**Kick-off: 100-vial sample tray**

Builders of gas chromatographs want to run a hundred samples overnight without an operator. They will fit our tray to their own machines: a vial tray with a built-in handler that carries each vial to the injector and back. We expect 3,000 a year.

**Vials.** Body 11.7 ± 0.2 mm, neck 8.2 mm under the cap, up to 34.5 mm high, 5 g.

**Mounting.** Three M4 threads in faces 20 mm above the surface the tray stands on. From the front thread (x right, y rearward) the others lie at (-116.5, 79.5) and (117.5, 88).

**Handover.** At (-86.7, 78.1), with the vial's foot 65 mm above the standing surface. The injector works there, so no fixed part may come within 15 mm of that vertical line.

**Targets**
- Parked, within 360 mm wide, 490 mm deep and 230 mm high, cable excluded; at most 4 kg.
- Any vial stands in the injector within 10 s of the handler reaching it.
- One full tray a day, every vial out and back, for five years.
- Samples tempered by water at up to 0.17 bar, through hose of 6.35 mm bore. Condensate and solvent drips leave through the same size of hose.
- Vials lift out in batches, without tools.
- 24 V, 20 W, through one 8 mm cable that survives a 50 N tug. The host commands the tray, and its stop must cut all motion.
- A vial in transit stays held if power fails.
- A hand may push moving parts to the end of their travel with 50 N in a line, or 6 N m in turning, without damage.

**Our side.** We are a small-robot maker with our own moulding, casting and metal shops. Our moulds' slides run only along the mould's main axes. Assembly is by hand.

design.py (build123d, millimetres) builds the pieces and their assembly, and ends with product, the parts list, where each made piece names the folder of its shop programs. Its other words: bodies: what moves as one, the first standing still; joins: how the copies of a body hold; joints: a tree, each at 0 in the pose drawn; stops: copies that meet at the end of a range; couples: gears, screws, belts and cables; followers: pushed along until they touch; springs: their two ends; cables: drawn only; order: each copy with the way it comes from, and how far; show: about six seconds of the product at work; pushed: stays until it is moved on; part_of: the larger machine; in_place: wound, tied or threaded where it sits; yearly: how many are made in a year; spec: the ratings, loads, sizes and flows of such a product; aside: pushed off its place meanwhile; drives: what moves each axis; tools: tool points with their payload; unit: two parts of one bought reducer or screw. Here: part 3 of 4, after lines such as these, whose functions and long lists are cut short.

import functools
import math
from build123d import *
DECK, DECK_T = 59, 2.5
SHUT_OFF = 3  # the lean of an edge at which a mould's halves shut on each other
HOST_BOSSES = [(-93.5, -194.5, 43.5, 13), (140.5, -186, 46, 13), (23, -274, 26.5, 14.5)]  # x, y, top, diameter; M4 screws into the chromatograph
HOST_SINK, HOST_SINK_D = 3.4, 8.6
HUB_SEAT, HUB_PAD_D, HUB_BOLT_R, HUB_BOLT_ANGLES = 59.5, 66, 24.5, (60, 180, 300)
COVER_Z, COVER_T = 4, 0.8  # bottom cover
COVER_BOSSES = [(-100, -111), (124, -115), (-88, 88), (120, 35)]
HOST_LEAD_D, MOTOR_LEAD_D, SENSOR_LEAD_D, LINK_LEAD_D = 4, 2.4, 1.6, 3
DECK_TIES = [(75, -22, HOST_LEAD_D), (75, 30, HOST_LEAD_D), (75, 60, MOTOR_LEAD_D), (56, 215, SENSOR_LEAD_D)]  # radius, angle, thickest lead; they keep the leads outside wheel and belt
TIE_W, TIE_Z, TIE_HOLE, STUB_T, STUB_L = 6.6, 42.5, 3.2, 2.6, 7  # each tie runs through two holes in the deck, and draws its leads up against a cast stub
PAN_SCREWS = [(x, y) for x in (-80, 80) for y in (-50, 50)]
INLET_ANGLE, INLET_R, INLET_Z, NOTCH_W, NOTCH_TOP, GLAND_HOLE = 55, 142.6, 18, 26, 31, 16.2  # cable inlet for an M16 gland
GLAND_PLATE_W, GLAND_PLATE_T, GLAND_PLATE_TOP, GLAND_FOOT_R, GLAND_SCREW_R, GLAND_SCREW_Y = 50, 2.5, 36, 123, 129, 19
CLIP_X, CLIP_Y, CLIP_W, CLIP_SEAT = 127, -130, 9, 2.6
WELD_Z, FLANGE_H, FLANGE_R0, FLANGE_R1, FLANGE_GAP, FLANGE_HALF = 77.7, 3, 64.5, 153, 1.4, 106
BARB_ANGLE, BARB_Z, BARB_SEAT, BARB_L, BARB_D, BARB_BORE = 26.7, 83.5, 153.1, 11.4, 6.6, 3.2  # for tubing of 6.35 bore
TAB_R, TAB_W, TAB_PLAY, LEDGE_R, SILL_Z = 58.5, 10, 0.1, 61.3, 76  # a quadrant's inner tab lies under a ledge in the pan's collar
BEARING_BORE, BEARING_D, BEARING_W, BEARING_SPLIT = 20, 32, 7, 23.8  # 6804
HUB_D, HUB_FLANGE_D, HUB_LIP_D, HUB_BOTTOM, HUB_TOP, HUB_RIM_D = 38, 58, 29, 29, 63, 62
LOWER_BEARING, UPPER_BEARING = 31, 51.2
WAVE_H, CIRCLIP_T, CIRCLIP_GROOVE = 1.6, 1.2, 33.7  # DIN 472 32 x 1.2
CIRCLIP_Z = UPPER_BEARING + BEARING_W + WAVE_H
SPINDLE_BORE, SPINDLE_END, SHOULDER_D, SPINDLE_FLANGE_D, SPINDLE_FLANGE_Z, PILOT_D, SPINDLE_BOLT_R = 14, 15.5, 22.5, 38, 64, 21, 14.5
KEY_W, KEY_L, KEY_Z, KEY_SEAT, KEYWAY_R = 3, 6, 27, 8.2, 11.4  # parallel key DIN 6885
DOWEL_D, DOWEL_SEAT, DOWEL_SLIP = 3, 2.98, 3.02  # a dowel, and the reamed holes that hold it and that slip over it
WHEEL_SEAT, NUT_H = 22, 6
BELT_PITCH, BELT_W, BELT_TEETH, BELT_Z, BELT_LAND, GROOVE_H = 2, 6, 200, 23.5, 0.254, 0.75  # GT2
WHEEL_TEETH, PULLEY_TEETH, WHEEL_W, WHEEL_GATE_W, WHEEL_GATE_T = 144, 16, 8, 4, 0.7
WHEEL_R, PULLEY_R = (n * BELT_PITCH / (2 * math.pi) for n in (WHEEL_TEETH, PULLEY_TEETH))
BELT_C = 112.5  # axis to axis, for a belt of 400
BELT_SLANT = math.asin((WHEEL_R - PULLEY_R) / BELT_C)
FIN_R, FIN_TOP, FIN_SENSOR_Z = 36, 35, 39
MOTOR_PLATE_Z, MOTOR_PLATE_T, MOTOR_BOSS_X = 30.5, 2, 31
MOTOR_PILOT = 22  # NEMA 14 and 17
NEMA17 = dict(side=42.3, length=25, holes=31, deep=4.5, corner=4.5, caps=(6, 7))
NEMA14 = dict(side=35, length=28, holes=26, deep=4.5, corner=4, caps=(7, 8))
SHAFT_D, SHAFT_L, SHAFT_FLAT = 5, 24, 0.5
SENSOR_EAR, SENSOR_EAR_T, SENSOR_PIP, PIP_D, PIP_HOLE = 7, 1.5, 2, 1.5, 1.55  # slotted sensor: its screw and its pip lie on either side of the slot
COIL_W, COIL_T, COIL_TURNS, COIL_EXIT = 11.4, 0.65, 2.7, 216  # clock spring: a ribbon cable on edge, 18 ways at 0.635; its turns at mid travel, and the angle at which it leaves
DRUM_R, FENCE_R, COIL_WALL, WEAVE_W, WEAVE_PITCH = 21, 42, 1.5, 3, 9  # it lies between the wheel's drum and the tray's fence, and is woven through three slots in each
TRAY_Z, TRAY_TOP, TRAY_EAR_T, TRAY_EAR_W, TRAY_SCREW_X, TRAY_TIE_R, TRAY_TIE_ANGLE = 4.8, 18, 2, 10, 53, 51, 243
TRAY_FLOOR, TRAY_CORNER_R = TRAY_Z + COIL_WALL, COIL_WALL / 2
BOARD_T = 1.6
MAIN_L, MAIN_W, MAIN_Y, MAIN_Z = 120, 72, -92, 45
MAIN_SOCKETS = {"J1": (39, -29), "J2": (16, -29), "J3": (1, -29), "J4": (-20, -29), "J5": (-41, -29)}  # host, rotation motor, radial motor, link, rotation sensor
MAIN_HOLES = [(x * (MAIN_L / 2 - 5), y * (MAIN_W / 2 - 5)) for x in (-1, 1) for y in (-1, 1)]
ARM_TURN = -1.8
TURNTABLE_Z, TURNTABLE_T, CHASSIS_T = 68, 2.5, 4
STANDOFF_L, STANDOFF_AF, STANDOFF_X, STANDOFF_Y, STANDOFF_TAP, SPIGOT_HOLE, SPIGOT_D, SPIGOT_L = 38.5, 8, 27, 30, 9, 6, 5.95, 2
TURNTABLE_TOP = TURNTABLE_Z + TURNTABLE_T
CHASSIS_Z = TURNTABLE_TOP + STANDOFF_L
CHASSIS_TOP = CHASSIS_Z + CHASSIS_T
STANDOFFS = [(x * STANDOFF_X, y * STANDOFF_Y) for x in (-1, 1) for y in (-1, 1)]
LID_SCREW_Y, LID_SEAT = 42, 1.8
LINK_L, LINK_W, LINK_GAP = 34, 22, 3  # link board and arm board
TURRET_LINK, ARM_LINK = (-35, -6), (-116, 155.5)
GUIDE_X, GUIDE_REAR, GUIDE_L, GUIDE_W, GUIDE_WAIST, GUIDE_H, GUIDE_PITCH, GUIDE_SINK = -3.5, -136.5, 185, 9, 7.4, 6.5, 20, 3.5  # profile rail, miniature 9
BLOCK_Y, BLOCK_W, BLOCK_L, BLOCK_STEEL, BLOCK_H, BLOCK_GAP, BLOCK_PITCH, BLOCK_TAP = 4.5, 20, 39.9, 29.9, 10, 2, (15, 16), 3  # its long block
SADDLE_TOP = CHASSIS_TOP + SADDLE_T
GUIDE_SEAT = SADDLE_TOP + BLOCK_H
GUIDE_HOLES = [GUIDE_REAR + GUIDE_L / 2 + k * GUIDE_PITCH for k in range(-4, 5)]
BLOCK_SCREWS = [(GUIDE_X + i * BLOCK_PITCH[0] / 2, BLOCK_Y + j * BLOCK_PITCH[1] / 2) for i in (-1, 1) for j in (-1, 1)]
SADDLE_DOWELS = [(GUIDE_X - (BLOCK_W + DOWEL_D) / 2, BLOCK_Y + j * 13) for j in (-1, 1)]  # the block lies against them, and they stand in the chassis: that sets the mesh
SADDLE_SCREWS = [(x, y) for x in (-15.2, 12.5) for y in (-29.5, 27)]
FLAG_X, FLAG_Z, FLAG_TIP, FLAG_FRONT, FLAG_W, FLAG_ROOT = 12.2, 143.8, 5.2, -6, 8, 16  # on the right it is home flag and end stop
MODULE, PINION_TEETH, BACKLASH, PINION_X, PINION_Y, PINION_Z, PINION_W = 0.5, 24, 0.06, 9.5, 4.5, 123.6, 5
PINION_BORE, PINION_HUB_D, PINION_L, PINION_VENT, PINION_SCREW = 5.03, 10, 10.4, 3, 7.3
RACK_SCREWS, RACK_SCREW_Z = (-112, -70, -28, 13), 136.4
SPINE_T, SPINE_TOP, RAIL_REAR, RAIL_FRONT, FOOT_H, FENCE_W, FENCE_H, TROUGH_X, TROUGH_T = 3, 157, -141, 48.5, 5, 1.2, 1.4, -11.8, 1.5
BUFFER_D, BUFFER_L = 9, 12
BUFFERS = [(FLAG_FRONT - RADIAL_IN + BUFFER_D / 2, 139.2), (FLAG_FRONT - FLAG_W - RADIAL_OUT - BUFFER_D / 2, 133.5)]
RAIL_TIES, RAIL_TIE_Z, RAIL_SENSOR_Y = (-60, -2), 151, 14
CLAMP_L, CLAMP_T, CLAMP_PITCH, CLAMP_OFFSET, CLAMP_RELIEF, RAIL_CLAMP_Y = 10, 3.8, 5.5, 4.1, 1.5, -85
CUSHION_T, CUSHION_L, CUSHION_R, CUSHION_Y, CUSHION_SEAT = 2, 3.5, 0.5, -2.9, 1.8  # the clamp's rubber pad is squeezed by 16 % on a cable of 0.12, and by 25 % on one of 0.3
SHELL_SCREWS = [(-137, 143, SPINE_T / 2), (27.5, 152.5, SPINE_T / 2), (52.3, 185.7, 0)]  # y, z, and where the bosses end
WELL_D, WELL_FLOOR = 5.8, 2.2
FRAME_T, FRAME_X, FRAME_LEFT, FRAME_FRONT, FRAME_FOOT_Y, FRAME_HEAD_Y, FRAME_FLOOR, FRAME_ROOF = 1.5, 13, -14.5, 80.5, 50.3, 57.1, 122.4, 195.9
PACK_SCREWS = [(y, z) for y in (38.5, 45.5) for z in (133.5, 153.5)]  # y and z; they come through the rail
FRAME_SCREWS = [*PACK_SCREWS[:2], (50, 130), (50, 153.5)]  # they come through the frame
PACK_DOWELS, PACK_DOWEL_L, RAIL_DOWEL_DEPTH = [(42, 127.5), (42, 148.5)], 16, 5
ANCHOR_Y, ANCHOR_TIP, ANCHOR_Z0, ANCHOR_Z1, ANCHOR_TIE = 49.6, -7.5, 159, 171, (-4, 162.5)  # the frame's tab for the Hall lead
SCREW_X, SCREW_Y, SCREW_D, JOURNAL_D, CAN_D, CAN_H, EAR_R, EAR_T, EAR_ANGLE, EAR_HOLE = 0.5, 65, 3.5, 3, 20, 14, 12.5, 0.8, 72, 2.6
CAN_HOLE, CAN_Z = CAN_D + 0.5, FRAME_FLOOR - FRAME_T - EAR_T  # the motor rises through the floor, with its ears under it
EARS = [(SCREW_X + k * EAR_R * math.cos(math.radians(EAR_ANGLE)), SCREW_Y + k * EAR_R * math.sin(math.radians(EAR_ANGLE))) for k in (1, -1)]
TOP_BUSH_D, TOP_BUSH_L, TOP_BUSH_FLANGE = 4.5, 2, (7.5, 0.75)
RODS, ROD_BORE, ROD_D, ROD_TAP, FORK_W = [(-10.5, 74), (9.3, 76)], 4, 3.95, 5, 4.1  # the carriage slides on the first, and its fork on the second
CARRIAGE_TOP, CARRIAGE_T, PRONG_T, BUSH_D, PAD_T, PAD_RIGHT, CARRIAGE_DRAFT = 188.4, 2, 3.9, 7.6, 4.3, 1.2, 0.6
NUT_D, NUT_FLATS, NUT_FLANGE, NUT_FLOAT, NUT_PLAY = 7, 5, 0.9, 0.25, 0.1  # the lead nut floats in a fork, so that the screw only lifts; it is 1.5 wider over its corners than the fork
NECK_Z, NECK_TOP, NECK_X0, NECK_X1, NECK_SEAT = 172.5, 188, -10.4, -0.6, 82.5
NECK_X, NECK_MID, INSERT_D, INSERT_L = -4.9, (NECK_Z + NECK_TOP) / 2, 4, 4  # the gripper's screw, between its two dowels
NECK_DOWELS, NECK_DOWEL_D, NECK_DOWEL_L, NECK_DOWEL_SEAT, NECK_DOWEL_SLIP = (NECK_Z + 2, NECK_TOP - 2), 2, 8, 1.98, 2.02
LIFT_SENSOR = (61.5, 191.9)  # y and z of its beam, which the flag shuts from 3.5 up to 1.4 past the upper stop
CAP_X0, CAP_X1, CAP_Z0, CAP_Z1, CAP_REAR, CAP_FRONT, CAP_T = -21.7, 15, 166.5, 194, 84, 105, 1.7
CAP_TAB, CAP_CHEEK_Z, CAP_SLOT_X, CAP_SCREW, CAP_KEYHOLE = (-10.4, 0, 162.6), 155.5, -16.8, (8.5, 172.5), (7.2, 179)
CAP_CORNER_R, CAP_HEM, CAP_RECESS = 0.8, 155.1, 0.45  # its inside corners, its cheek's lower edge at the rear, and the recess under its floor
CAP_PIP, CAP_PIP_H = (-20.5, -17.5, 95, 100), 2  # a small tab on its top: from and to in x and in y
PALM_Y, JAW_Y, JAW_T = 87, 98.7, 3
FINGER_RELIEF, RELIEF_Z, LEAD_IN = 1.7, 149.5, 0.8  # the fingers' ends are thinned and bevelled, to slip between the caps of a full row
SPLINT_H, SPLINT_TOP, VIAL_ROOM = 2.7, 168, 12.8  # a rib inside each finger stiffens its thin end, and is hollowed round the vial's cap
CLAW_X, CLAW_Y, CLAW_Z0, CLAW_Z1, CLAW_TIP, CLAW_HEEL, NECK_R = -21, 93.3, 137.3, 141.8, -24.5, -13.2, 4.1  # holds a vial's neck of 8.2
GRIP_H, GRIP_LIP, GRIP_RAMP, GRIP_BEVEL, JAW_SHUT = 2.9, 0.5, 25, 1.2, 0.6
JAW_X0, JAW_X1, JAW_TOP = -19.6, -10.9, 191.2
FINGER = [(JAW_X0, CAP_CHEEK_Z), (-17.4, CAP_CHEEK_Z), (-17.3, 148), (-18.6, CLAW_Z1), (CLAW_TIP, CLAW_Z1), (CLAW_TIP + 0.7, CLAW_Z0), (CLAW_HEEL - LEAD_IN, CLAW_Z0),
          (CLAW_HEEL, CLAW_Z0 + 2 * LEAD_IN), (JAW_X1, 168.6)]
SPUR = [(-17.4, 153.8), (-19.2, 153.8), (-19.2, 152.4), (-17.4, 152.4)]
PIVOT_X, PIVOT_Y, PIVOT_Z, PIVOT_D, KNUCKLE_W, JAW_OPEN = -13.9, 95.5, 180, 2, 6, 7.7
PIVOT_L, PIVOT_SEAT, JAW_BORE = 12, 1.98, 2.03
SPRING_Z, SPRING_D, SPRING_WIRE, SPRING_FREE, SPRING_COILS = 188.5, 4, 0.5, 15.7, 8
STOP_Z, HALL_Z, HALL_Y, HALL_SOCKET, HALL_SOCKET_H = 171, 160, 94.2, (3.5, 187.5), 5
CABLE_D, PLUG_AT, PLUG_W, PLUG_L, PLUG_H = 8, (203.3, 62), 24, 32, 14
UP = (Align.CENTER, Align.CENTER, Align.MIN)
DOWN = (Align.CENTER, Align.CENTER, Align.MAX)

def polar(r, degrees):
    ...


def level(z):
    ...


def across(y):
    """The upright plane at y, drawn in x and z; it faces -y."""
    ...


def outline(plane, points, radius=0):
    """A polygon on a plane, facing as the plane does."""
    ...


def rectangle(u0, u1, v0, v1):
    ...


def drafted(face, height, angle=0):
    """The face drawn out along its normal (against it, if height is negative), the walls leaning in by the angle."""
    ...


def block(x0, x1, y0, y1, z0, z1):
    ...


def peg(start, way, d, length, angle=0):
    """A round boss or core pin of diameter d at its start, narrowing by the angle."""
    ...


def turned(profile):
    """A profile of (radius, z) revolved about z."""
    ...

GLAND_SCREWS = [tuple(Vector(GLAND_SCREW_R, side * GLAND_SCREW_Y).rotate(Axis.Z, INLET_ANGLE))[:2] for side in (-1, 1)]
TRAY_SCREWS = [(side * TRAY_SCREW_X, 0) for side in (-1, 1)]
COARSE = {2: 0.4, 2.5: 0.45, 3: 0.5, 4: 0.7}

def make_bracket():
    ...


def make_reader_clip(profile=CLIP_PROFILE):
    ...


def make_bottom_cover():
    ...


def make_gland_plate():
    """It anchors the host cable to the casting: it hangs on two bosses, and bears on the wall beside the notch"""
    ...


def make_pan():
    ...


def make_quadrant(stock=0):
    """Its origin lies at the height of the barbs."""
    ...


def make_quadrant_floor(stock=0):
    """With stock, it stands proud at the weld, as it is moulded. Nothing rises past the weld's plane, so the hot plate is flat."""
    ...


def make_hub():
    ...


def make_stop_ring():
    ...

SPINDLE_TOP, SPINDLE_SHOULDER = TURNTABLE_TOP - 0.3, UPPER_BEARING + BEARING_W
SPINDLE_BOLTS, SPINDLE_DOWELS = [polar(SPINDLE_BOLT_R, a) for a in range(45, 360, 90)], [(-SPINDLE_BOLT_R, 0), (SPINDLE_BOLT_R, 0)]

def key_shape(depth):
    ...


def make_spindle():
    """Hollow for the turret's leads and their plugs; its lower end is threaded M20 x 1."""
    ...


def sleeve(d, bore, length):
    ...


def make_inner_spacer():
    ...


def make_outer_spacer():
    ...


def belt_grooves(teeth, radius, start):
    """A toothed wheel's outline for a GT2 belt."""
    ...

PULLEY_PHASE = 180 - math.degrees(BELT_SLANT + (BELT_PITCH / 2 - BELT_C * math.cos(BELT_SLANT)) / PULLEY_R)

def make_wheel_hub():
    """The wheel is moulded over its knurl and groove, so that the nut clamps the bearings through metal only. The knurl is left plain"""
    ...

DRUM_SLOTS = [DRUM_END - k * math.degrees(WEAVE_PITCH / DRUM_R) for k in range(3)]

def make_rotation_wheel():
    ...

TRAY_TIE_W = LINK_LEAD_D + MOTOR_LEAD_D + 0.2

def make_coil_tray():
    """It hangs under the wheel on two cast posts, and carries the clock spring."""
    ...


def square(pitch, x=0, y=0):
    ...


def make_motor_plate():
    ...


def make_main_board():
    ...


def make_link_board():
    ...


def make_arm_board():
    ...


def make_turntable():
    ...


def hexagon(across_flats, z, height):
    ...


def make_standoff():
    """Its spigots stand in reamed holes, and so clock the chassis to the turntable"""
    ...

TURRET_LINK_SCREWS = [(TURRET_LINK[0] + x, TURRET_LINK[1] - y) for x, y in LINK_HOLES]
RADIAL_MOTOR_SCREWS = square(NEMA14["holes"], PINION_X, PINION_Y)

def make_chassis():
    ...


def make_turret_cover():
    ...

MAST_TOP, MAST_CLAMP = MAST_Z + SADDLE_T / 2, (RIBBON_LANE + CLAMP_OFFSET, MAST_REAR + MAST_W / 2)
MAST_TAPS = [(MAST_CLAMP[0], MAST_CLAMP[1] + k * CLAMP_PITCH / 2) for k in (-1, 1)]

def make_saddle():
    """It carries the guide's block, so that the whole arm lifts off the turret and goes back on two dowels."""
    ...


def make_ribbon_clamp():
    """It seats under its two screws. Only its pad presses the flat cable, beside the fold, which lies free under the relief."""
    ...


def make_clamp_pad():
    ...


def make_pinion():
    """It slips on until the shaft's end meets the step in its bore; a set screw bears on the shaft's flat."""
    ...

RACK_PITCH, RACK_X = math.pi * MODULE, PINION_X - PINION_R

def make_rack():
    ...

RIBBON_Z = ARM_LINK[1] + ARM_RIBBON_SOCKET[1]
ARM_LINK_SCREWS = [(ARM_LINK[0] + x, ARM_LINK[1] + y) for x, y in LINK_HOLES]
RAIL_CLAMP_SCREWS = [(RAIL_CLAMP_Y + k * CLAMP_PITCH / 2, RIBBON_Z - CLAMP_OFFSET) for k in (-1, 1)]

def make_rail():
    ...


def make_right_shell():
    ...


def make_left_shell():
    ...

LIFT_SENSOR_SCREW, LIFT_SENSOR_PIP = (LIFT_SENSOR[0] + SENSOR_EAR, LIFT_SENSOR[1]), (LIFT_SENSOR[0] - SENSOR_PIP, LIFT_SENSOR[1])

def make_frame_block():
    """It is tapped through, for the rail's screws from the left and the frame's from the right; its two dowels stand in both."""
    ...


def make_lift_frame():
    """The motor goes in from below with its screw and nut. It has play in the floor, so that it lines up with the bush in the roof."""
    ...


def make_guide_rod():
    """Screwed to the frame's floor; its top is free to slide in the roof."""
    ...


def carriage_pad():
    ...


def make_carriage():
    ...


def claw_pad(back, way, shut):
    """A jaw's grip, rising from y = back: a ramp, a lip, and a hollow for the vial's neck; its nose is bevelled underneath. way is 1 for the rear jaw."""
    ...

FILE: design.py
def finger_relief(back, way):
    """What is taken off the back of a finger's end; way is 1 for the rear jaw."""
    thin = back + way * FINGER_RELIEF
    edge = thin + way * LEAD_IN
    profile = [(back - way, 50), (edge, 50), (edge, CLAW_Z0), (thin, CLAW_Z0 + 2 * LEAD_IN), (thin, RELIEF_Z), (back, CAP_CHEEK_Z), (back - way, CAP_CHEEK_Z)]
    return drafted(outline(Plane.YZ.offset(-100), profile), 200)


def finger_rib(back, way, shut):
    """It rises from y = back, and runs out above the thinned end; way is 1 for the rear jaw."""
    low, crest = CLAW_Z1 - 0.1 - GRIP_H, back + way * SPLINT_H
    with BuildPart() as rib:
        add(drafted(outline(across(back), FINGER), -way * SPLINT_H, 3))
        extrude(outline(Plane.YZ, [(back, low), (crest, low), (crest, RELIEF_Z), (back, SPLINT_TOP)]), -CLAW_TIP, both=True, mode=Mode.INTERSECT)
        add(peg((CLAW_X, CLAW_Y + way * shut, CLAW_Z0), (0, 0, 1), VIAL_ROOM, SPLINT_TOP - CLAW_Z0), mode=Mode.SUBTRACT)
    return rib.part


def screw_pocket(grow=0):
    """For the head of the gripper's screw."""
    return peg((NECK_X, NECK_SEAT, NECK_MID), (0, 1, 0), 6 + grow, PALM_Y - NECK_SEAT, -1)


def boss_core():
    """Hollows the boss of the cap's screw from behind."""
    return peg((CAP_SCREW[0], CAP_REAR, CAP_SCREW[1]), (0, 1, 0), 2.8, 10.5, 1)

def gripper_moulding(under=0):
    """Carries the fixed jaw; all but the jaw lies under the cap. Its dowel holes are moulded under size and reamed"""
    right, rear, palm = CAP_X1 - CAP_T - 0.4, across(CAP_REAR), across(PALM_Y)
    with BuildPart() as body:
        add(drafted(outline(rear, [*FINGER, (right, FINGER[-1][1]), (right, JAW_TOP), (JAW_X0, JAW_TOP)]), CAP_REAR - PALM_Y))
        add(finger_relief(CAP_REAR, 1), mode=Mode.SUBTRACT)
        add([claw_pad(PALM_Y, 1, 0), finger_rib(PALM_Y, 1, 0)])
        add(drafted(outline(rear, rectangle(NECK_X0, NECK_X1, NECK_Z, NECK_TOP)), CAP_REAR - FRAME_FRONT + 0.5, 1))
        add(carriage_pad(), mode=Mode.SUBTRACT)
        add([screw_pocket(), peg((NECK_X, NECK_SEAT, NECK_MID), (0, -1, 0), 3.4, 3)], mode=Mode.SUBTRACT)
        for z in NECK_DOWELS:
            add(peg((NECK_X, FRAME_FRONT - 0.5, z), (0, 1, 0), NECK_DOWEL_SEAT - under, PALM_Y - FRAME_FRONT + 0.5, 0.6 if under else 0), mode=Mode.SUBTRACT)
        add(block(NECK_X - 0.8, NECK_X + 0.8, CAP_REAR, PALM_Y, NECK_TOP, JAW_TOP), mode=Mode.SUBTRACT)  # open notch for the Hall lead
        for side in (-1, 1):  # the jaw's two lugs
            x = PIVOT_X + side * (KNUCKLE_W / 2 + 1.45)
            add(drafted(outline(palm, rectangle(x - 1.25, x + 1.25, PIVOT_Z - 3.2, PIVOT_Z + 3.2)), PALM_Y - PIVOT_Y - 2.6, 0.6))
        add(drafted(outline(palm, rectangle(PIVOT_X - 1.8, PIVOT_X + 1.8, STOP_Z - 1.5, STOP_Z + 1.5)), PALM_Y - JAW_Y, 1))  # the jaw shuts on this
        add(drafted(outline(palm, rectangle(PIVOT_X - 2.2, PIVOT_X + 2.2, HALL_Z - 1.7, HALL_Z + 1.7)), PALM_Y - HALL_Y, 1))  # carries the Hall sensor
        add(peg((PIVOT_X, PALM_Y, SPRING_Z), (0, 1, 0), 2.7, 2, 3))
        add(peg((CAP_SCREW[0], PALM_Y, CAP_SCREW[1]), (0, 1, 0), 5.2, CAP_FRONT - CAP_T - PALM_Y, 0.8))
        add(peg((CAP_SCREW[0], CAP_FRONT - CAP_T, CAP_SCREW[1]), (0, -1, 0), 1.8, 6.5, 0.6), mode=Mode.SUBTRACT)
        add(boss_core(), mode=Mode.SUBTRACT)
    return body.part


def make_gripper_body():
    with BuildPart() as body:
        add(gripper_moulding())
        add(peg((JAW_X0 - 1, PIVOT_Y, PIVOT_Z), (1, 0, 0), PIVOT_SEAT, PIVOT_L + 1), mode=Mode.SUBTRACT)
    return body.part


def jaw_moulding():
    inner = across(JAW_Y)
    with BuildPart() as jaw:
        add(drafted(outline(inner, [*FINGER[:2], *SPUR, *FINGER[2:], (JAW_X1, JAW_TOP), (JAW_X0, JAW_TOP)]), -JAW_T))
        add(finger_relief(JAW_Y + JAW_T, -1), mode=Mode.SUBTRACT)
        add([claw_pad(JAW_Y, -1, JAW_SHUT), finger_rib(JAW_Y, -1, JAW_SHUT)])
        add(drafted(outline(inner, rectangle(PIVOT_X - KNUCKLE_W / 2, PIVOT_X + KNUCKLE_W / 2, PIVOT_Z - 3, PIVOT_Z + 3)), JAW_Y - PIVOT_Y + 3, 0.6))
        add(peg((PIVOT_X, JAW_Y, SPRING_Z), (0, -1, 0), 2.7, 2, 3))
        add(peg((PIVOT_X, JAW_Y + 2, HALL_Z), (0, -1, 0), 3.15, 2 + SPLINT_H), mode=Mode.SUBTRACT)  # for the magnet
    return jaw.part


def make_jaw():
    with BuildPart() as jaw:
        add(jaw_moulding())
        add(peg((JAW_X0 - 1, PIVOT_Y, PIVOT_Z), (1, 0, 0), JAW_BORE, PIVOT_L), mode=Mode.SUBTRACT)
    return jaw.part


def make_jaw_spring():
    return sleeve(SPRING_D, SPRING_D - 2 * SPRING_WIRE, JAW_Y - PALM_Y)


@functools.cache
def gripper_cap_skin():
    x0, x1, low = CAP_TAB
    front = [(CAP_X0, CLAW_Z1), (x0, CLAW_Z1), (x0, low), (x1, low), (x1, CAP_Z0), (CAP_X1, CAP_Z0), (CAP_X1, CAP_Z1), (CAP_X0, CAP_Z1)]
    with BuildPart() as skin:
        add(drafted(outline(across(CAP_REAR), front), CAP_REAR - CAP_FRONT, 0.6))
        add(drafted(outline(across(CAP_REAR), rectangle(CAP_X0 - 5, CAP_X1 + 5, CAP_HEM, CAP_Z1 + 5)), CAP_REAR - CAP_FRONT, SHUT_OFF), mode=Mode.INTERSECT)
        fillet(skin.edges().filter_by_position(Axis.Z, CAP_Z1 - 0.5, CAP_Z1).filter_by_position(Axis.Y, CAP_REAR + 1, CAP_FRONT), 0.8)
        add(drafted(outline(level(CAP_Z1 - 0.5), rectangle(*CAP_PIP), 0.6), CAP_PIP_H + 0.5, 8))
        with BuildSketch(across(CAP_FRONT)):
            with Locations(CAP_SCREW):
                Circle(1.2)
            with Locations(CAP_KEYHOLE):
                Circle(1.7)
                SlotOverall(7, 1.4, rotation=55)
        extrude(amount=CAP_T, mode=Mode.SUBTRACT)
    return skin.part


def under_cap():
    """The room under the cap's floor, behind the tab of its face"""
    (x0, x1, _), rear, depth = CAP_TAB, across(CAP_REAR), CAP_FRONT - CAP_T - CAP_REAR
    leaning = drafted(outline(rear, rectangle(x0 - 3, x1 + 1.2, CAP_HEM, CAP_Z1)), -depth, SHUT_OFF)
    return leaning & drafted(outline(rear, rectangle(CAP_X0, CAP_X1, CLAW_Z1, CAP_Z0 + CAP_RECESS)), -depth, 0.6)


def make_gripper_cap():
    x0, x1, _ = CAP_TAB
    left, right, top, floor = CAP_X0 + CAP_T - 0.2, CAP_X1 - CAP_T, CAP_Z1 - CAP_T, CAP_Z0 + CAP_T
    rear, depth = across(CAP_REAR), CAP_FRONT - CAP_REAR
    inside = outline(rear, [(left, CLAW_Z1), (x0 + 0.5, CLAW_Z1), (x0 + 0.5, floor), (right, floor), (right, top), (left, top)])
    with BuildPart() as room:
        add(drafted(inside, CAP_T - depth, 0.6))
        fillet([e for e in room.edges() if e.center().Y > CAP_REAR + 1 and (e.center().Z > floor + 1 or e.center().Z > floor - 0.1 and e.center().X > x1)], CAP_CORNER_R)
    with BuildPart() as window:  # the jaw shows through the face
        add(drafted(inside, -depth, 0.6))
        fillet(window.edges().sort_by_distance((left, CAP_REAR + depth / 2, top))[0], CAP_CORNER_R)
        extrude(outline(rear, [(CAP_X0, CLAW_Z1), (x0 + 0.3, CLAW_Z1), (x0 + 0.3, FINGER[-1][1]), (CAP_SLOT_X, FINGER[-1][1]), (CAP_SLOT_X, CAP_Z1), (CAP_X0, CAP_Z1)]), -depth, mode=Mode.INTERSECT)
    with BuildPart() as cap:
        add(gripper_cap_skin())
        for hollow in (room.part, under_cap(), window.part):
            add(hollow, mode=Mode.SUBTRACT)
        pin_end = PIVOT_X + PIVOT_L / 2 + 0.3  # this rib and the cheek shut the pivot pin in
        add(drafted(outline(across(CAP_FRONT - CAP_T), rectangle(pin_end, pin_end + 1.2, PIVOT_Z - 3, PIVOT_Z + 3)), CAP_FRONT - CAP_T - PIVOT_Y + 1.5, 0.6))
    return cap.part


# ================================================================ bought parts
HEADS = {2: (4, 1.6), 2.2: (4.2, 1.83), 2.5: (5, 2.1), 2.9: (5.5, 2.41), 3: (5.6, 2.4), 4: (8, 3.1)}


@functools.cache
def pan_screw(d, length):
    """ISO 7045, or thread-forming in the sizes 2.2 and 2.9."""
    r, (head, high) = d / 2, HEADS[d]
    tip, point = (0.76 * r, 0.12 * d) if d in COARSE else (0.2 * r, 0.8 * d)
    with BuildPart() as screw:
        add(turned([(0, -length), (tip, -length), (r, point - length), (r, 0), (head / 2, 0), (head / 2, 0.45 * high), (0.3 * head, high), (0, high)]))
        with Locations((0, 0, high)):
            Box(0.9 * d, 0.2 * d, 0.6 * high, align=DOWN, mode=Mode.SUBTRACT)
            Box(0.2 * d, 0.9 * d, 0.6 * high, align=DOWN, mode=Mode.SUBTRACT)
    return screw.part


def socketed(profile, top, key, depth):
    with BuildPart() as screw:
        add(turned(profile))
        with BuildSketch(level(top)):
            RegularPolygon(key / 2, 6, major_radius=False)
        extrude(amount=-depth, mode=Mode.SUBTRACT)
    return screw.part


def cap_screw(d, length):
    """ISO 4762"""
    r, (head, key) = d / 2, {3: (5.5, 2.5), 4: (7, 3)}[d]
    return socketed([(0, -length), (0.77 * r, -length), (r, 0.12 * d - length), (r, 0), (head / 2, 0), (head / 2, 0.9 * d), (0.45 * head, d), (0, d)], d, key, 0.55 * d)


def button_screw(length):
    """ISO 7380, M3"""
    return socketed([(0, -length), (1.15, -length), (1.5, 0.36 - length), (1.5, 0), (2.85, 0), (2.85, 0.25), (2.6, 0.66), (1.9, 1.25), (1.2, 1.65), (0, 1.65)], 1.65, 2, 1.04)


def sunk_screw(length):
    """ISO 10642, M3"""
    return socketed([(0, -length), (1.2, -length), (1.5, 0.3 - length), (1.5, -1.86), (3.36, 0), (0, 0)], 0, 2, 1.1)


def make_set_screw():
    return socketed([(0, -3), (1.15, -3), (1.5, -2.64), (1.5, 0), (0, 0)], 0, 1.5, 1.2)


def make_motor(side, length, holes, deep, corner, caps):
    """A NEMA stepper without its shaft: flange on z = 0, leads on -y."""
    front, rear = caps
    with BuildPart() as motor:
        for top, tall, cut in ((0, front, corner), (-front, length - front - rear, corner + 1), (rear - length, rear, corner)):
            with BuildSketch(level(top)) as plan:
                Rectangle(side, side)
                chamfer(plan.vertices(), cut)
            extrude(amount=-tall)
        Cylinder(MOTOR_PILOT / 2, 2, align=UP)
        add(block(-4, 4, -side / 2 - 2, -side / 2, 1.5 - length, rear - 1 - length))
        add(peg((0, 0, 2), (0, 0, -1), SHAFT_D + 0.1, length - 1), mode=Mode.SUBTRACT)
        with Locations(*square(holes)):
            Hole(1.5, deep)
    return motor.part


def make_motor_shaft(length):
    with BuildPart() as shaft:
        add(turned([(0, 3.05 - length), (SHAFT_D / 2, 3.05 - length), (SHAFT_D / 2, SHAFT_L - 0.3), (SHAFT_D / 2 - 0.3, SHAFT_L), (0, SHAFT_L)]))
        add(block(SHAFT_D / 2 - SHAFT_FLAT, 4, -4, 4, SHAFT_L - 15, SHAFT_L), mode=Mode.SUBTRACT)
    return shaft.part


def make_motor_pulley():
    with BuildPart() as pulley:
        Cylinder(6.5, 7, align=UP)
        extrude(level(7) * belt_grooves(PULLEY_TEETH, PULLEY_R, 0), 7, dir=(0, 0, 1))
        add(peg((0, 0, 14), (0, 0, 1), 13, 1))
        Cylinder(SHAFT_D / 2, 15, align=UP, mode=Mode.SUBTRACT)
        for way in ((1, 0, 0), (0, 1, 0)):
            add(peg((0, 0, 3), way, 3, 7), mode=Mode.SUBTRACT)
    return pulley.part


def make_timing_belt():
    """Round the wheel at the origin and the pulley on +x."""
    run, small, back = BELT_C * math.cos(BELT_SLANT), PULLEY_R * (math.pi - 2 * BELT_SLANT), 0.376
    pitch = (2 * run + small + WHEEL_R * (math.pi + 2 * BELT_SLANT)) / BELT_TEETH

    def point(s, h):
        leave = math.pi / 2 - BELT_SLANT
        if s < run + small:
            x, r, angle, straight = (0, WHEEL_R, leave, s) if s < run else (BELT_C, PULLEY_R, leave - (s - run) / PULLEY_R, 0)
        else:
            s -= run + small
            x, r, angle, straight = (BELT_C, PULLEY_R, -leave, s) if s < run else (0, WHEEL_R, -leave - (s - run) / WHEEL_R, 0)
        return x + (r + h) * math.cos(angle) + straight * math.sin(angle), (r + h) * math.sin(angle) - straight * math.cos(angle)

    tooth = [(-0.68, 0), (-0.48, 0.47), (-0.22, 0.7), (0.22, 0.7), (0.48, 0.47), (0.68, 0)]
    ends = [point(s, back) for s in (0, run, run + small, 2 * run + small)]
    with BuildPart() as belt:
        with BuildLine() as line:
            Line(ends[0], ends[1])
            ThreePointArc(ends[1], (BELT_C + PULLEY_R + back, 0), ends[2])
            Line(ends[2], ends[3])
            ThreePointArc(ends[3], (-WHEEL_R - back, 0), ends[0])
        teeth = Wire.make_polygon([point((k + 0.5) * pitch + u, -BELT_LAND - depth) for k in range(BELT_TEETH) for u, depth in tooth])
        extrude(Face(line.wire(), [teeth]), BELT_W, dir=(0, 0, 1))
    return belt.part


def make_wave_washer():
    wave = (WAVE_H - 0.4) / 2
    rims = [Edge.make_spline([(*polar(r, a), wave + wave * math.cos(math.radians(3 * a))) for a in range(0, 360, 10)], periodic=True) for r in (13.2, 15.8)]
    with BuildPart() as washer:
        extrude(Face.make_surface_from_curves(*rims), amount=0.4, dir=(0, 0, 1))
    return washer.part


def make_circlip():
    outer = CIRCLIP_GROOVE / 2
    with BuildPart() as ring:
        with BuildSketch():
            Circle(outer)
            with Locations((0, -0.64)):
                Circle(outer - 2.56, mode=Mode.SUBTRACT)
            with Locations((-5.6, -13.1), (5.6, -13.1)):
                Circle(2.4)
                Circle(1.25, mode=Mode.SUBTRACT)
            Rectangle(6.6, 2 * outer, align=(Align.CENTER, Align.MAX), mode=Mode.SUBTRACT)
        extrude(amount=CIRCLIP_T)
    return ring.part


def make_spindle_nut():
    """KM 4, M20 x 1."""
    with BuildPart() as nut:
        add(turned([(10, 0), (16, 0), (16, NUT_H - 1.7), (13, NUT_H), (10, NUT_H)]))
        with PolarLocations(16, 4):
            Box(4, 4, NUT_H, align=UP, mode=Mode.SUBTRACT)
    return nut.part


def guide_bar(length, play=0):
    """The ball rail's section, hanging from z = 0, along y."""
    w, n, h = GUIDE_W / 2 + play, GUIDE_WAIST / 2 + play, GUIDE_H
    half = [(w, play), (w, -0.45 * h), (n, -0.58 * h), (n, -0.68 * h), (w, -0.8 * h), (w, -0.95 * h - play), (w - 0.05 * h, -h - play)]
    return drafted(outline(across(length / 2), half + [(-x, z) for x, z in half[::-1]]), length)


def make_guide_rail():
    with BuildPart() as rail:
        add(guide_bar(GUIDE_L))
        with Locations(Plane((0, 0, -GUIDE_H), z_dir=(0, 0, -1), x_dir=(0, 1, 0))), GridLocations(GUIDE_PITCH, 1, len(GUIDE_HOLES), 1):
            CounterBoreHole(1.75, 3, GUIDE_SINK)
    return rail.part


def make_guide_block():
    """It stands on z = 0; its end caps are a little smaller than its steel."""
    with BuildPart() as body:
        Box(BLOCK_W, BLOCK_STEEL, BLOCK_H - BLOCK_GAP, align=UP)
        with Locations((0, 0, BLOCK_H - BLOCK_GAP)):
            Box(BLOCK_W - 0.6, BLOCK_L, BLOCK_H - BLOCK_GAP - 0.4, align=DOWN)
        add(Pos(0, 0, BLOCK_H) * guide_bar(BLOCK_L, 0.05), mode=Mode.SUBTRACT)
        with GridLocations(*BLOCK_PITCH, 2, 2):
            Cylinder(1.5, BLOCK_TAP, align=UP, mode=Mode.SUBTRACT)
    return body.part


def make_gland():
    with BuildPart() as gland:
        add(turned([(5.4, -8), (7.3, -8), (8, -7.3), (8, 0), (9.5, 0), (9.5, 1), (8, 1), (8, 14.7), (9.1, 14.7), (9.1, 17.5), (8.2, 21), (6.2, 23), (CABLE_D / 2, 23), (CABLE_D / 2, 6), (5.4, 5.5)]))
        for z, height in ((1, 4.5), (6.5, 8.2)):
            add(hexagon(19, z, height).cut(peg((0, 0, z), (0, 0, 1), 14, height)))
    return gland.part


def make_gland_nut():
    with BuildPart() as nut:
        add(hexagon(22, -GLAND_PLATE_T - 5, 5))
        Hole(8)
    return nut.part


def flanged_bush(d, bore, length, flange, flange_t):
    """Its flange seats on z = 0; it is a little larger than its hole of d."""
    r, end = d / 2 + 0.03, flange_t - length
    with BuildPart() as bush:
        add(turned([(bore / 2, end), (r - 0.3, end), (r, end + 0.4), (r, 0), (flange / 2, 0), (flange / 2, flange_t), (bore / 2 + 0.3, flange_t), (bore / 2, flange_t - 0.3)]))
    return bush.part


def make_insert():
    with BuildPart() as insert:
        Cylinder(INSERT_D / 2, INSERT_L, align=DOWN)
        Hole(1.5)
    return insert.part


def make_cable_tie(width, height):
    """Drawn closed round a bundle along z, with its head toward +x."""
    with BuildPart() as tie:
        with BuildSketch():
            RectangleRounded(width + 2, height + 2, 1.2)
            Rectangle(width, height, mode=Mode.SUBTRACT)
        extrude(amount=1.25, both=True)
        add(block(width / 2 + 0.4, width / 2 + 3.6, -2.1, 2.1, -2.1, 2.1))
    return tie.part


def make_slot_sensor():
    """It stands on z = 0 with its ear toward +x; the flag passes along y."""
    with BuildPart() as sensor:
        Box(9, 5, 8, align=UP)
        add(block(-1.5, 1.5, -3, 3, 3, 8), mode=Mode.SUBTRACT)
        add(block(0, SENSOR_EAR + 2.2, -2.5, 2.5, 0, SENSOR_EAR_T))
        add(peg((SENSOR_EAR, 0, 0), (0, 0, 1), 2.2, SENSOR_EAR_T), mode=Mode.SUBTRACT)
        add(peg((-SENSOR_PIP, 0, 0), (0, 0, -1), PIP_D, 1))
    return sensor.part


def make_hall_sensor():
    with BuildPart() as sensor:
        Box(4, 3, 1.5, align=UP)
    return sensor.part


def make_hall_socket():
    """Three ways at 1.5; its mouth faces +z."""
    with BuildPart() as socket:
        Box(6, 3.5, HALL_SOCKET_H, align=UP)
        with Locations((0, 0, HALL_SOCKET_H)):
            Box(4.8, 2.4, 3, align=DOWN, mode=Mode.SUBTRACT)
    return socket.part


def rod_with_chamfers(d, length):
    with BuildPart() as pin:
        Cylinder(d / 2, length, align=UP)
        chamfer(pin.edges().filter_by(GeomType.CIRCLE), d / 10)
    return pin.part


def make_lift_motor():
    """A can-stack stepper with two ears on x."""
    with BuildPart() as motor:
        Cylinder(CAN_D / 2, CAN_H, align=UP)
        with BuildSketch():
            SlotCenterToCenter(2 * EAR_R, 4.8)
        extrude(amount=EAR_T)
        with Locations((-EAR_R, 0), (EAR_R, 0)):
            Hole(EAR_HOLE / 2)
        add(peg((0, 0, 1), (0, 0, 1), SCREW_D + 0.1, CAN_H), mode=Mode.SUBTRACT)
    return motor.part


def make_lead_screw():  # its thread and the nut's are left plain
    r, journal, shoulder, end = SCREW_D / 2, JOURNAL_D / 2 - 0.02, FRAME_ROOF - CAN_Z - 0.3, FRAME_ROOF - CAN_Z + 2
    with BuildPart() as screw:
        add(turned([(0, 1.05), (r, 1.05), (r, shoulder), (journal, shoulder), (journal, end - 0.3), (journal - 0.3, end), (0, end)]))
    return screw.part


def make_lead_nut():
    """A round with two flats between two flanges; z = 0 is the top of the carriage's fork."""
    low, high = -CARRIAGE_T - NUT_PLAY, NUT_PLAY
    with BuildPart() as nut:
        add(peg((0, 0, low), (0, 0, 1), NUT_D, high - low))
        Box(NUT_D + 1, NUT_FLATS, NUT_D, mode=Mode.INTERSECT)
        add([peg((0, 0, high), (0, 0, 1), NUT_D, NUT_FLANGE), peg((0, 0, low), (0, 0, -1), NUT_D, NUT_FLANGE)])
        Hole(SCREW_D / 2 + 0.03)
    return nut.part


def make_plug():
    """The cable enters at the origin; the contacts face +y."""
    half = PLUG_W / 2
    with BuildPart() as plug:
        add(block(-half, half, 0, PLUG_L, 1.3, PLUG_H - 1.3))
        for y in (0, 4, 8):
            add(block(-half - 1.3, half + 1.3, y, y + 2, 0, PLUG_H))
        add(block(3 - half, half - 3, PLUG_L - 10, PLUG_L, PLUG_H - 2.5, PLUG_H), mode=Mode.SUBTRACT)
        with Locations((0, PLUG_L - 5, PLUG_H - 2.5)), GridLocations(4.2, 1, 3, 1):
            Box(0.6, 10, 1, mode=Mode.SUBTRACT)
        with Locations(across(PLUG_L)), Locations((0, PLUG_H / 2 - 0.6)), GridLocations(4.2, 4.2, 4, 2):
            Box(3.4, 3.4, 8, align=UP, mode=Mode.SUBTRACT)
    return plug.part


# ================================================================ assembly
TURRET = Rot(0, 0, ARM_TURN)


def on_turret(x, y, z):
    return [round(c, 3) for c in Vector(x, y, z).rotate(Axis.Z, ARM_TURN)]


def facing(point, way, x_dir=None):
    return Plane(point, x_dir=x_dir, z_dir=way).location


def from_below(x, y, z):
    return Pos(x, y, z) * Rot(180, 0, 0)


def hanging(r, angle, z):
    """A tie round leads that circle the turret's axis, with its head down."""
    return Rot(0, 0, angle) * facing((r, 0, z), (0, 1, 0), (0, 0, -1))


LEFT, RIGHT, AHEAD = (-1, 0, 0), (1, 0, 0), (0, 1, 0)
SPINE, PLATE_Z = SPINE_T / 2, MOTOR_PLATE_Z - MOTOR_PLATE_T
ARM_LINK_X = -SPINE - LINK_GAP
ROTOR_AT = Pos(0, BELT_C) * Rot(0, 0, PULLEY_PHASE)
PULLEY_AT = ROTOR_AT * Pos(0, 0, BELT_Z - 10.5)
INLET = Rot(0, 0, INLET_ANGLE) * facing((INLET_R, 0, INLET_Z), RIGHT, AHEAD)
LEAD_Y = STANDOFF_AF / 2 + 1.5 - STANDOFF_Y  # where a lead is tied to a rear standoff
FRAME_OUTSIDE = FRAME_X + FRAME_T
ON_MAST, ON_RAIL = TURRET * Pos(*MAST_CLAMP, MAST_TOP) * Rot(0, 0, 180), TURRET * facing((-SPINE, RAIL_CLAMP_Y, RIBBON_Z - CLAMP_OFFSET), LEFT, (0, 0, 1))
IN_CLAMP = Pos(CLAMP_OFFSET, CUSHION_Y, CUSHION_SEAT - CUSHION_T)

if __name__ == "__main__":
    quadrant, floor = make_quadrant(), make_quadrant_floor()
    sensor, bush, standoff, clamp, rod = make_slot_sensor(), flanged_bush(SPINDLE_BORE, 12, 9, 20, 1), make_standoff(), make_ribbon_clamp(), make_guide_rod()
    inner_ring, outer_ring = sleeve(BEARING_SPLIT, BEARING_BORE, BEARING_W), sleeve(BEARING_D, BEARING_SPLIT + 0.2, BEARING_W)
    link_spacer, pad, frame_dowel = sleeve(5, 2.7, LINK_GAP), make_clamp_pad(), rod_with_chamfers(DOWEL_D, PACK_DOWEL_L)
    buffer, buffer_spacer = sleeve(BUFFER_D, 5.92, BUFFER_L), sleeve(6, 3.2, BUFFER_L)
    deck_tie, turret_tie, rail_tie = make_cable_tie(DECK - TIE_Z, TIE_W), make_cable_tie(9.3, STANDOFF_AF + 3.1), make_cable_tie(SPINE_T + 3.1, SPINE_TOP - RAIL_TIE_Z - 1.5)
    set_screw, leg_screw, guide_screw, sunk, short_button, button = make_set_screw(), cap_screw(4, 30), cap_screw(3, 8), sunk_screw(8), button_screw(4), button_screw(6)
    spindle_dowel, saddle_dowel, neck_dowel = rod_with_chamfers(DOWEL_D, 6), rod_with_chamfers(DOWEL_D, 8), rod_with_chamfers(NECK_DOWEL_D, NECK_DOWEL_L)
    assembly = Compound(children=[
        make_bracket(),  # Bracket-1
        *[Pos(x, y, top - HOST_SINK) * leg_screw for x, y, top, _ in HOST_BOSSES[:2]],  # Leg screw
        Pos(*HOST_BOSSES[2][:2], HOST_BOSSES[2][2] - HOST_SINK) * cap_screw(4, 12),  # Toe screw-1
        Pos(CLIP_X, CLIP_Y, DECK) * make_reader_clip(),  # Reader clip-1
        Pos(CLIP_X, CLIP_Y, DECK + CLIP_SEAT) * pan_screw(3, 8),  # Clip screw-1
        Pos(0, 0, COVER_Z - COVER_T) * make_bottom_cover(),  # Bottom cover-1
        *[from_below(x, y, COVER_Z - COVER_T) * pan_screw(3, 6) for x, y in COVER_BOSSES],  # Bottom cover screw
        Rot(0, 0, INLET_ANGLE) * make_gland_plate(),  # Gland plate-1
        *[from_below(x, y, GLAND_PLATE_TOP - GLAND_PLATE_T) * pan_screw(3, 8) for x, y in GLAND_SCREWS],  # Gland plate screw
        INLET * make_gland(),  # Cable gland-1
        INLET * make_gland_nut(),  # Gland nut-1
        Pos(*PLUG_AT) * make_plug(),  # Host plug-1
        make_pan(),  # Pan-1
        *[from_below(x, y, DECK - DECK_T) * pan_screw(2.9, 9.5) for x, y in PAN_SCREWS],  # Pan screw
        *[Pos(0, 0, BARB_Z) * Rot(0, 0, angle) * quadrant for angle in range(0, 360, 90)],  # Quadrant
        *[Rot(0, 0, angle) * floor for angle in range(0, 360, 90)],  # Quadrant floor
        from_below(0, MAIN_Y, MAIN_Z) * make_main_board(),  # Main board-1
        *[from_below(x, MAIN_Y + y, MAIN_Z - BOARD_T) * pan_screw(3, 8) for x, y in MAIN_HOLES],  # Main board screw

        make_hub(),  # Hub-1
        make_stop_ring(),  # Stop ring-1
        *[Pos(*polar(HUB_BOLT_R, angle), HUB_TOP) * pan_screw(4, 10) for angle in HUB_BOLT_ANGLES],  # Hub screw
        *[Pos(0, 0, z) * outer_ring for z in (LOWER_BEARING, UPPER_BEARING)],  # Bearing outer ring
        *[Pos(0, 0, z) * inner_ring for z in (LOWER_BEARING, UPPER_BEARING)],  # Bearing inner ring
        Pos(0, 0, LOWER_BEARING + BEARING_W) * make_inner_spacer(),  # Inner spacer-1
        Pos(0, 0, LOWER_BEARING + BEARING_W) * make_outer_spacer(),  # Outer spacer-1
        Pos(0, 0, SPINDLE_SHOULDER) * make_wave_washer(),  # Wave washer-1
        Pos(0, 0, CIRCLIP_Z) * make_circlip(),  # Circlip-1
        TURRET * make_spindle(),  # Spindle-1
        *[TURRET * Pos(x, y, SPINDLE_FLANGE_Z + 0.3) * spindle_dowel for x, y in SPINDLE_DOWELS],  # Spindle dowel
        *[place * bush for place in (Pos(0, 0, SPINDLE_TOP), from_below(0, 0, SPINDLE_END))],  # Spindle bush
        TURRET * Pos(KEY_SEAT, 0, KEY_Z) * key_shape(KEY_W),  # Key-1
        TURRET * Pos(0, 0, WHEEL_SEAT) * make_wheel_hub(),  # Wheel hub-1
        TURRET * Pos(0, 0, WHEEL_SEAT) * make_rotation_wheel(),  # Rotation wheel-1
        Pos(0, 0, WHEEL_SEAT - NUT_H) * make_spindle_nut(),  # Spindle nut-1
        Pos(0, BELT_C, PLATE_Z) * make_motor_plate(),  # Motor plate-1
        *[from_below(x, BELT_C, PLATE_Z) * pan_screw(3, 8) for x in (-MOTOR_BOSS_X, MOTOR_BOSS_X)],  # Motor plate screw
        facing((0, BELT_C, MOTOR_PLATE_Z), (0, 0, -1), LEFT) * make_motor(**NEMA17),  # Rotation motor-1
        ROTOR_AT * from_below(0, 0, MOTOR_PLATE_Z) * make_motor_shaft(NEMA17["length"]),  # Rotation motor shaft-1
        *[from_below(x, y, PLATE_Z) * button for x, y in square(NEMA17["holes"], 0, BELT_C)],  # Rotation motor screw
        PULLEY_AT * make_motor_pulley(),  # Motor pulley-1
        *[PULLEY_AT * facing(point, way) * set_screw for point, way in (((5, 0, 3), RIGHT), ((0, 5.5, 3), AHEAD))],  # Pulley set screw
        Pos(0, 0, BELT_Z - BELT_W / 2) * Rot(0, 0, 90) * make_timing_belt(),  # Timing belt-1
        make_coil_tray(),  # Coil tray-1
        *[from_below(x, y, TRAY_TOP - TRAY_EAR_T) * pan_screw(3, 8) for x, y in TRAY_SCREWS],  # Coil tray screw

        hanging(TRAY_TIE_R, TRAY_TIE_ANGLE, TRAY_TOP - (TRAY_EAR_T + LINK_LEAD_D) / 2) * make_cable_tie(TRAY_EAR_T + LINK_LEAD_D, TRAY_TIE_W),  # Base tie-1
        *[hanging(r, angle, (DECK + TIE_Z) / 2) * deck_tie for r, angle, _ in DECK_TIES],  # Deck tie
        facing((-FIN_R, 0, FIN_SENSOR_Z), (0, 0, -1), LEFT) * sensor,  # Rotation sensor-1
        from_below(-FIN_R - SENSOR_EAR, 0, FIN_SENSOR_Z - SENSOR_EAR_T) * pan_screw(2, 6),  # Rotation sensor screw-1

        TURRET * Pos(0, 0, TURNTABLE_Z) * make_turntable(),  # Turntable-1
        *[TURRET * Pos(x, y, TURNTABLE_TOP) * pan_screw(3, 6) for x, y in SPINDLE_BOLTS],  # Turntable screw
        *[TURRET * Pos(x, y, TURNTABLE_TOP) * standoff for x, y in STANDOFFS],  # Standoff
        *[TURRET * from_below(x, y, TURNTABLE_Z) * pan_screw(4, 8) for x, y in STANDOFFS],  # Standoff screw
        *[TURRET * Pos(side * STANDOFF_X, 1.55 - STANDOFF_Y, 88) * Rot(0, 0, 90 - 90 * side) * turret_tie for side in (-1, 1)],  # Turret tie
        TURRET * Pos(0, 0, CHASSIS_Z) * make_chassis(),  # Chassis-1
        *[TURRET * Pos(x, y, CHASSIS_TOP) * pan_screw(4, 8) for x, y in STANDOFFS],  # Chassis screw
        TURRET * Pos(PINION_X, PINION_Y, CHASSIS_Z) * make_motor(**NEMA14),  # Radial motor-1
        TURRET * Pos(PINION_X, PINION_Y, CHASSIS_Z) * make_motor_shaft(NEMA14["length"]),  # Radial motor shaft-1
        *[TURRET * Pos(x, y, CHASSIS_TOP) * sunk for x, y in RADIAL_MOTOR_SCREWS],  # Radial motor screw
        TURRET * Pos(PINION_X, PINION_Y, PINION_Z) * make_pinion(),  # Pinion-1
        TURRET * facing((PINION_X + PINION_HUB_D / 2, PINION_Y, PINION_Z + PINION_SCREW), RIGHT) * set_screw,  # Pinion set screw-1
        TURRET * from_below(*TURRET_LINK, CHASSIS_Z - LINK_GAP) * make_link_board(),  # Link board-1
        *[TURRET * Pos(x, y, CHASSIS_Z - LINK_GAP) * link_spacer for x, y in TURRET_LINK_SCREWS],  # Turret board spacer
        *[TURRET * from_below(x, y, CHASSIS_Z - LINK_GAP - BOARD_T) * pan_screw(2.5, 8) for x, y in TURRET_LINK_SCREWS],  # Turret board screw
        TURRET * make_turret_cover(),  # Turret cover-1
        *[TURRET * Pos(0, y, CHASSIS_TOP + LID_SEAT) * pan_screw(2.5, 5) for y in (-LID_SCREW_Y, LID_SCREW_Y)],  # Turret cover screw
        TURRET * make_saddle(),  # Saddle-1
        *[TURRET * Pos(x, y, CHASSIS_Z + 0.5) * saddle_dowel for x, y in SADDLE_DOWELS],  # Saddle dowel
        *[TURRET * Pos(x, y, SADDLE_TOP) * pan_screw(3, 6) for x, y in SADDLE_SCREWS],  # Saddle screw
        TURRET * Pos(GUIDE_X, BLOCK_Y, SADDLE_TOP) * make_guide_block(),  # Guide block-1
        *[TURRET * from_below(x, y, CHASSIS_TOP) * short_button for x, y in BLOCK_SCREWS],  # Block screw
        ON_MAST * clamp,  # Ribbon clamp-1
        ON_MAST * IN_CLAMP * pad,  # Clamp pad-1
        *[TURRET * Pos(x, y, MAST_TOP + CLAMP_T) * pan_screw(2, 6) for x, y in MAST_TAPS],  # Mast clamp screw

        TURRET * make_rail(),  # Rail-1
        TURRET * Pos(GUIDE_X, GUIDE_REAR + GUIDE_L / 2, GUIDE_SEAT) * make_guide_rail(),  # Guide rail-1
        *[TURRET * from_below(GUIDE_X, y, GUIDE_SEAT - GUIDE_H + GUIDE_SINK) * guide_screw for y in GUIDE_HOLES],  # Guide screw
        TURRET * make_rack(),  # Rack-1
        *[TURRET * facing((RACK_X - 1.25 * MODULE, y, RACK_SCREW_Z), RIGHT) * pan_screw(2, 4) for y in RACK_SCREWS],  # Rack screw
        *[TURRET * facing((SPINE, y, z), RIGHT) * buffer for y, z in BUFFERS],  # Buffer
        *[TURRET * facing((SPINE, y, z), RIGHT) * buffer_spacer for y, z in BUFFERS],  # Buffer spacer
        *[TURRET * facing((SPINE + BUFFER_L, y, z), RIGHT) * pan_screw(3, 16) for y, z in BUFFERS],  # Buffer screw
        *[TURRET * facing((1.55, y, (SPINE_TOP + RAIL_TIE_Z + 1.5) / 2), AHEAD, RIGHT) * rail_tie for y in RAIL_TIES],  # Rail tie
        ON_RAIL * clamp,  # Ribbon clamp-2
        ON_RAIL * IN_CLAMP * pad,  # Clamp pad-2
        *[TURRET * facing((-SPINE - CLAMP_T, y, z), LEFT) * pan_screw(2, 6) for y, z in RAIL_CLAMP_SCREWS],  # Rail clamp screw
        TURRET * facing((SPINE, RAIL_SENSOR_Y, FLAG_Z), RIGHT, (0, 0, 1)) * sensor,  # Radial sensor-1
        TURRET * facing((SPINE + SENSOR_EAR_T, RAIL_SENSOR_Y, FLAG_Z + SENSOR_EAR), RIGHT) * pan_screw(2, 4),  # Radial sensor screw-1
        TURRET * facing((ARM_LINK_X, *ARM_LINK), LEFT, (0, -1, 0)) * make_arm_board(),  # Arm board-1
        *[TURRET * facing((-SPINE, y, z), LEFT) * link_spacer for y, z in ARM_LINK_SCREWS],  # Arm board spacer
        *[TURRET * facing((ARM_LINK_X - BOARD_T, y, z), LEFT) * pan_screw(2.5, 8) for y, z in ARM_LINK_SCREWS],  # Arm board screw
        TURRET * make_lift_frame(),  # Lift frame-1
        TURRET * make_frame_block(),  # Frame block-1
        *[TURRET * facing((FRAME_OUTSIDE, y, z), LEFT) * frame_dowel for y, z in PACK_DOWELS],  # Frame dowel
        *[TURRET * facing((-SPINE, y, z), LEFT) * pan_screw(3, 8) for y, z in PACK_SCREWS],  # Frame block screw
        *[TURRET * facing((FRAME_OUTSIDE, y, z), RIGHT) * button for y, z in FRAME_SCREWS],  # Frame screw
        TURRET * facing((ANCHOR_TIE[0], ANCHOR_Y + 0.65, (ANCHOR_Z1 + ANCHOR_TIE[1] + 1.5) / 2), RIGHT, (0, -1, 0)) * make_cable_tie(FRAME_T + 1.3, ANCHOR_Z1 - ANCHOR_TIE[1] - 1.5),  # Frame tie-1
        TURRET * Pos(SCREW_X, SCREW_Y, CAN_Z) * Rot(0, 0, EAR_ANGLE) * make_lift_motor(),  # Lift motor-1
        TURRET * Pos(SCREW_X, SCREW_Y, CAN_Z) * make_lead_screw(),  # Lead screw-1
        TURRET * Pos(SCREW_X, SCREW_Y, FRAME_ROOF + FRAME_T) * flanged_bush(TOP_BUSH_D, JOURNAL_D, TOP_BUSH_L, *TOP_BUSH_FLANGE),  # Top bush-1
        *[TURRET * from_below(x, y, CAN_Z) * pan_screw(2, 3) for x, y in EARS],  # Lift motor screw
        *[TURRET * Pos(x, y, FRAME_FLOOR) * rod for x, y in RODS],  # Guide rod
        *[TURRET * from_below(x, y, FRAME_FLOOR - FRAME_T) * pan_screw(2, 5) for x, y in RODS],  # Rod screw
        TURRET * facing((FRAME_X, *LIFT_SENSOR), LEFT, AHEAD) * sensor,  # Lift sensor-1
        TURRET * facing((FRAME_X - SENSOR_EAR_T, *LIFT_SENSOR_SCREW), LEFT) * pan_screw(2, 3),  # Lift sensor screw-1
        TURRET * make_left_shell(),  # Left shell-1
        TURRET * make_right_shell(),  # Right shell-1
        *[TURRET * facing((end + WELL_FLOOR, y, z), RIGHT) * pan_screw(2.9, 13) for y, z, end in SHELL_SCREWS],  # Shell screw

        TURRET * make_carriage(),  # Carriage-1
        TURRET * Pos(SCREW_X, SCREW_Y, CARRIAGE_TOP) * make_lead_nut(),  # Lead nut-1
        TURRET * facing((NECK_X, FRAME_FRONT - 0.2, NECK_MID), AHEAD) * make_insert(),  # Carriage insert-1
        TURRET * make_gripper_body(),  # Gripper body-1
        *[TURRET * facing((NECK_X, FRAME_FRONT - 3.5, z), AHEAD) * neck_dowel for z in NECK_DOWELS],  # Gripper dowel
        TURRET * facing((NECK_X, NECK_SEAT, NECK_MID), AHEAD) * pan_screw(3, 6),  # Gripper screw-1
        TURRET * facing((PIVOT_X, HALL_Y, HALL_Z), AHEAD, RIGHT) * make_hall_sensor(),  # Hall sensor-1
        TURRET * facing((HALL_SOCKET[0], PALM_Y, HALL_SOCKET[1]), AHEAD, RIGHT) * make_hall_socket(),  # Hall socket-1
        TURRET * facing((PIVOT_X - PIVOT_L / 2, PIVOT_Y, PIVOT_Z), RIGHT) * rod_with_chamfers(PIVOT_D, PIVOT_L),  # Pivot pin-1
        TURRET * make_jaw(),  # Jaw-1
        TURRET * facing((PIVOT_X, JAW_Y, HALL_Z), AHEAD) * rod_with_chamfers(3, 2),  # Magnet-1
        TURRET * facing((PIVOT_X, PALM_Y, SPRING_Z), AHEAD) * make_jaw_spring(),  # Jaw spring-1
        TURRET * make_gripper_cap(),  # Gripper cap-1
        TURRET * facing((CAP_SCREW[0], CAP_FRONT, CAP_SCREW[1]), AHEAD) * pan_screw(2.2, 6.5),  # Cap screw-1
    ])


def copies(name, count):
    return [f"{name}-{k + 1}" for k in range(count)]


def one(*names):
    return [f"{name}-1" for name in names]


def put(names, way=(0, 0, 1), travel=40):
    return {"put": [names] if isinstance(names, str) else names, "from": list(way), "travel": travel}


def first(name):
    return {"put": [name]}


def tied(*names):
    return {"put": list(names), "in_place": "tied"}


def thread(male, d, pitch, start, end):
    return {"male": male, "d": d, "pitch": pitch, "from": list(start), "to": list(end)}


def made(material, finish, *names, **more):
    return {name: {"folder": name.lower().replace(" ", "_"), "material": material, "finish": finish, **more} for name in names}


def bought(what, *names, **more):
    return {name: {"bought": what, **more} for name in names}


def motor_threads(motor):
    return [thread(False, 3, 0.5, (x, y, 0), (x, y, -motor["deep"])) for x, y in square(motor["holes"])]


def lead(d, cores, finish, *stretches):
    """A cable from stretches of (body, point, direction); points of the moving bodies are in the turret's frame."""
    place = lambda body, v: list(v) if body == "base" else on_turret(*v)
    return {"d": d, "cores": cores, "finish": finish, "through": [[body, place(body, point), place(body, way)] for body, point, way in stretches]}


def laid(body, *points):
    """Stretches through the points, each heading from the one before toward the one after."""
    heading = lambda a, b: tuple(round(c, 3) for c in (Vector(b) - Vector(a)).normalized())
    return [(body, p, heading(a, b)) for a, p, b in zip([points[0], *points], points, [*points[1:], points[-1]])]


def quadrant_steps(k):
    """Tilted, the quadrant slides its tab under the ledge; then its outer edge is pressed down until the latch snaps."""
    tilt = {"at": [*polar(LEDGE_R, 90 * k), WELD_Z + FLANGE_H], "axis": [*polar(1, 90 * k - 90), 0], "angle": 5}
    return [{"group": f"quadrant {k + 1}", "steps": [first(f"Quadrant floor-{k + 1}"), put(f"Quadrant-{k + 1}")]},
            {"put": [f"@quadrant {k + 1}"], "turn": tilt, "path": [[*polar(5.5, 90 * k), 0], [0, 0, 70]]}]


def socket(ref, *onward):
    """From a socket of the main board, which hangs parts down, through the points."""
    x, y = MAIN_SOCKETS[ref]
    pad, mouth = (x, MAIN_Y - y, MAIN_Z - BOARD_T), (x, MAIN_Y - y, MAIN_Z - 10)
    return [("base", pad, DOWNWARD), ("base", mouth, DOWNWARD), *laid("base", pad, mouth, *onward)[2:]]


def circling(body, r, angle, z, way=1):
    """A stretch that runs round the turret's axis, anticlockwise if way is 1."""
    return body, (*polar(r, angle), z), (*polar(way, angle + 90), 0)


def under_the_deck(ties, aside, d, way=1):
    """Through the deck's ties, so far outside their middles."""
    return [circling("base", r + aside, angle, TIE_Z + thickest - d / 2, way) for r, angle, thickest in ties]


COIL_Z = TRAY_FLOOR + COIL_W / 2
COIL_INSIDE = ("turret", (*polar(DRUM_R - 4, DRUM_SLOTS[-1] - 3), COIL_Z), (*polar(1, DRUM_SLOTS[-1]), 0))
COIL_OUTSIDE = circling("base", FENCE_R + COIL_WALL + 3, COIL_EXIT + 8, COIL_Z)
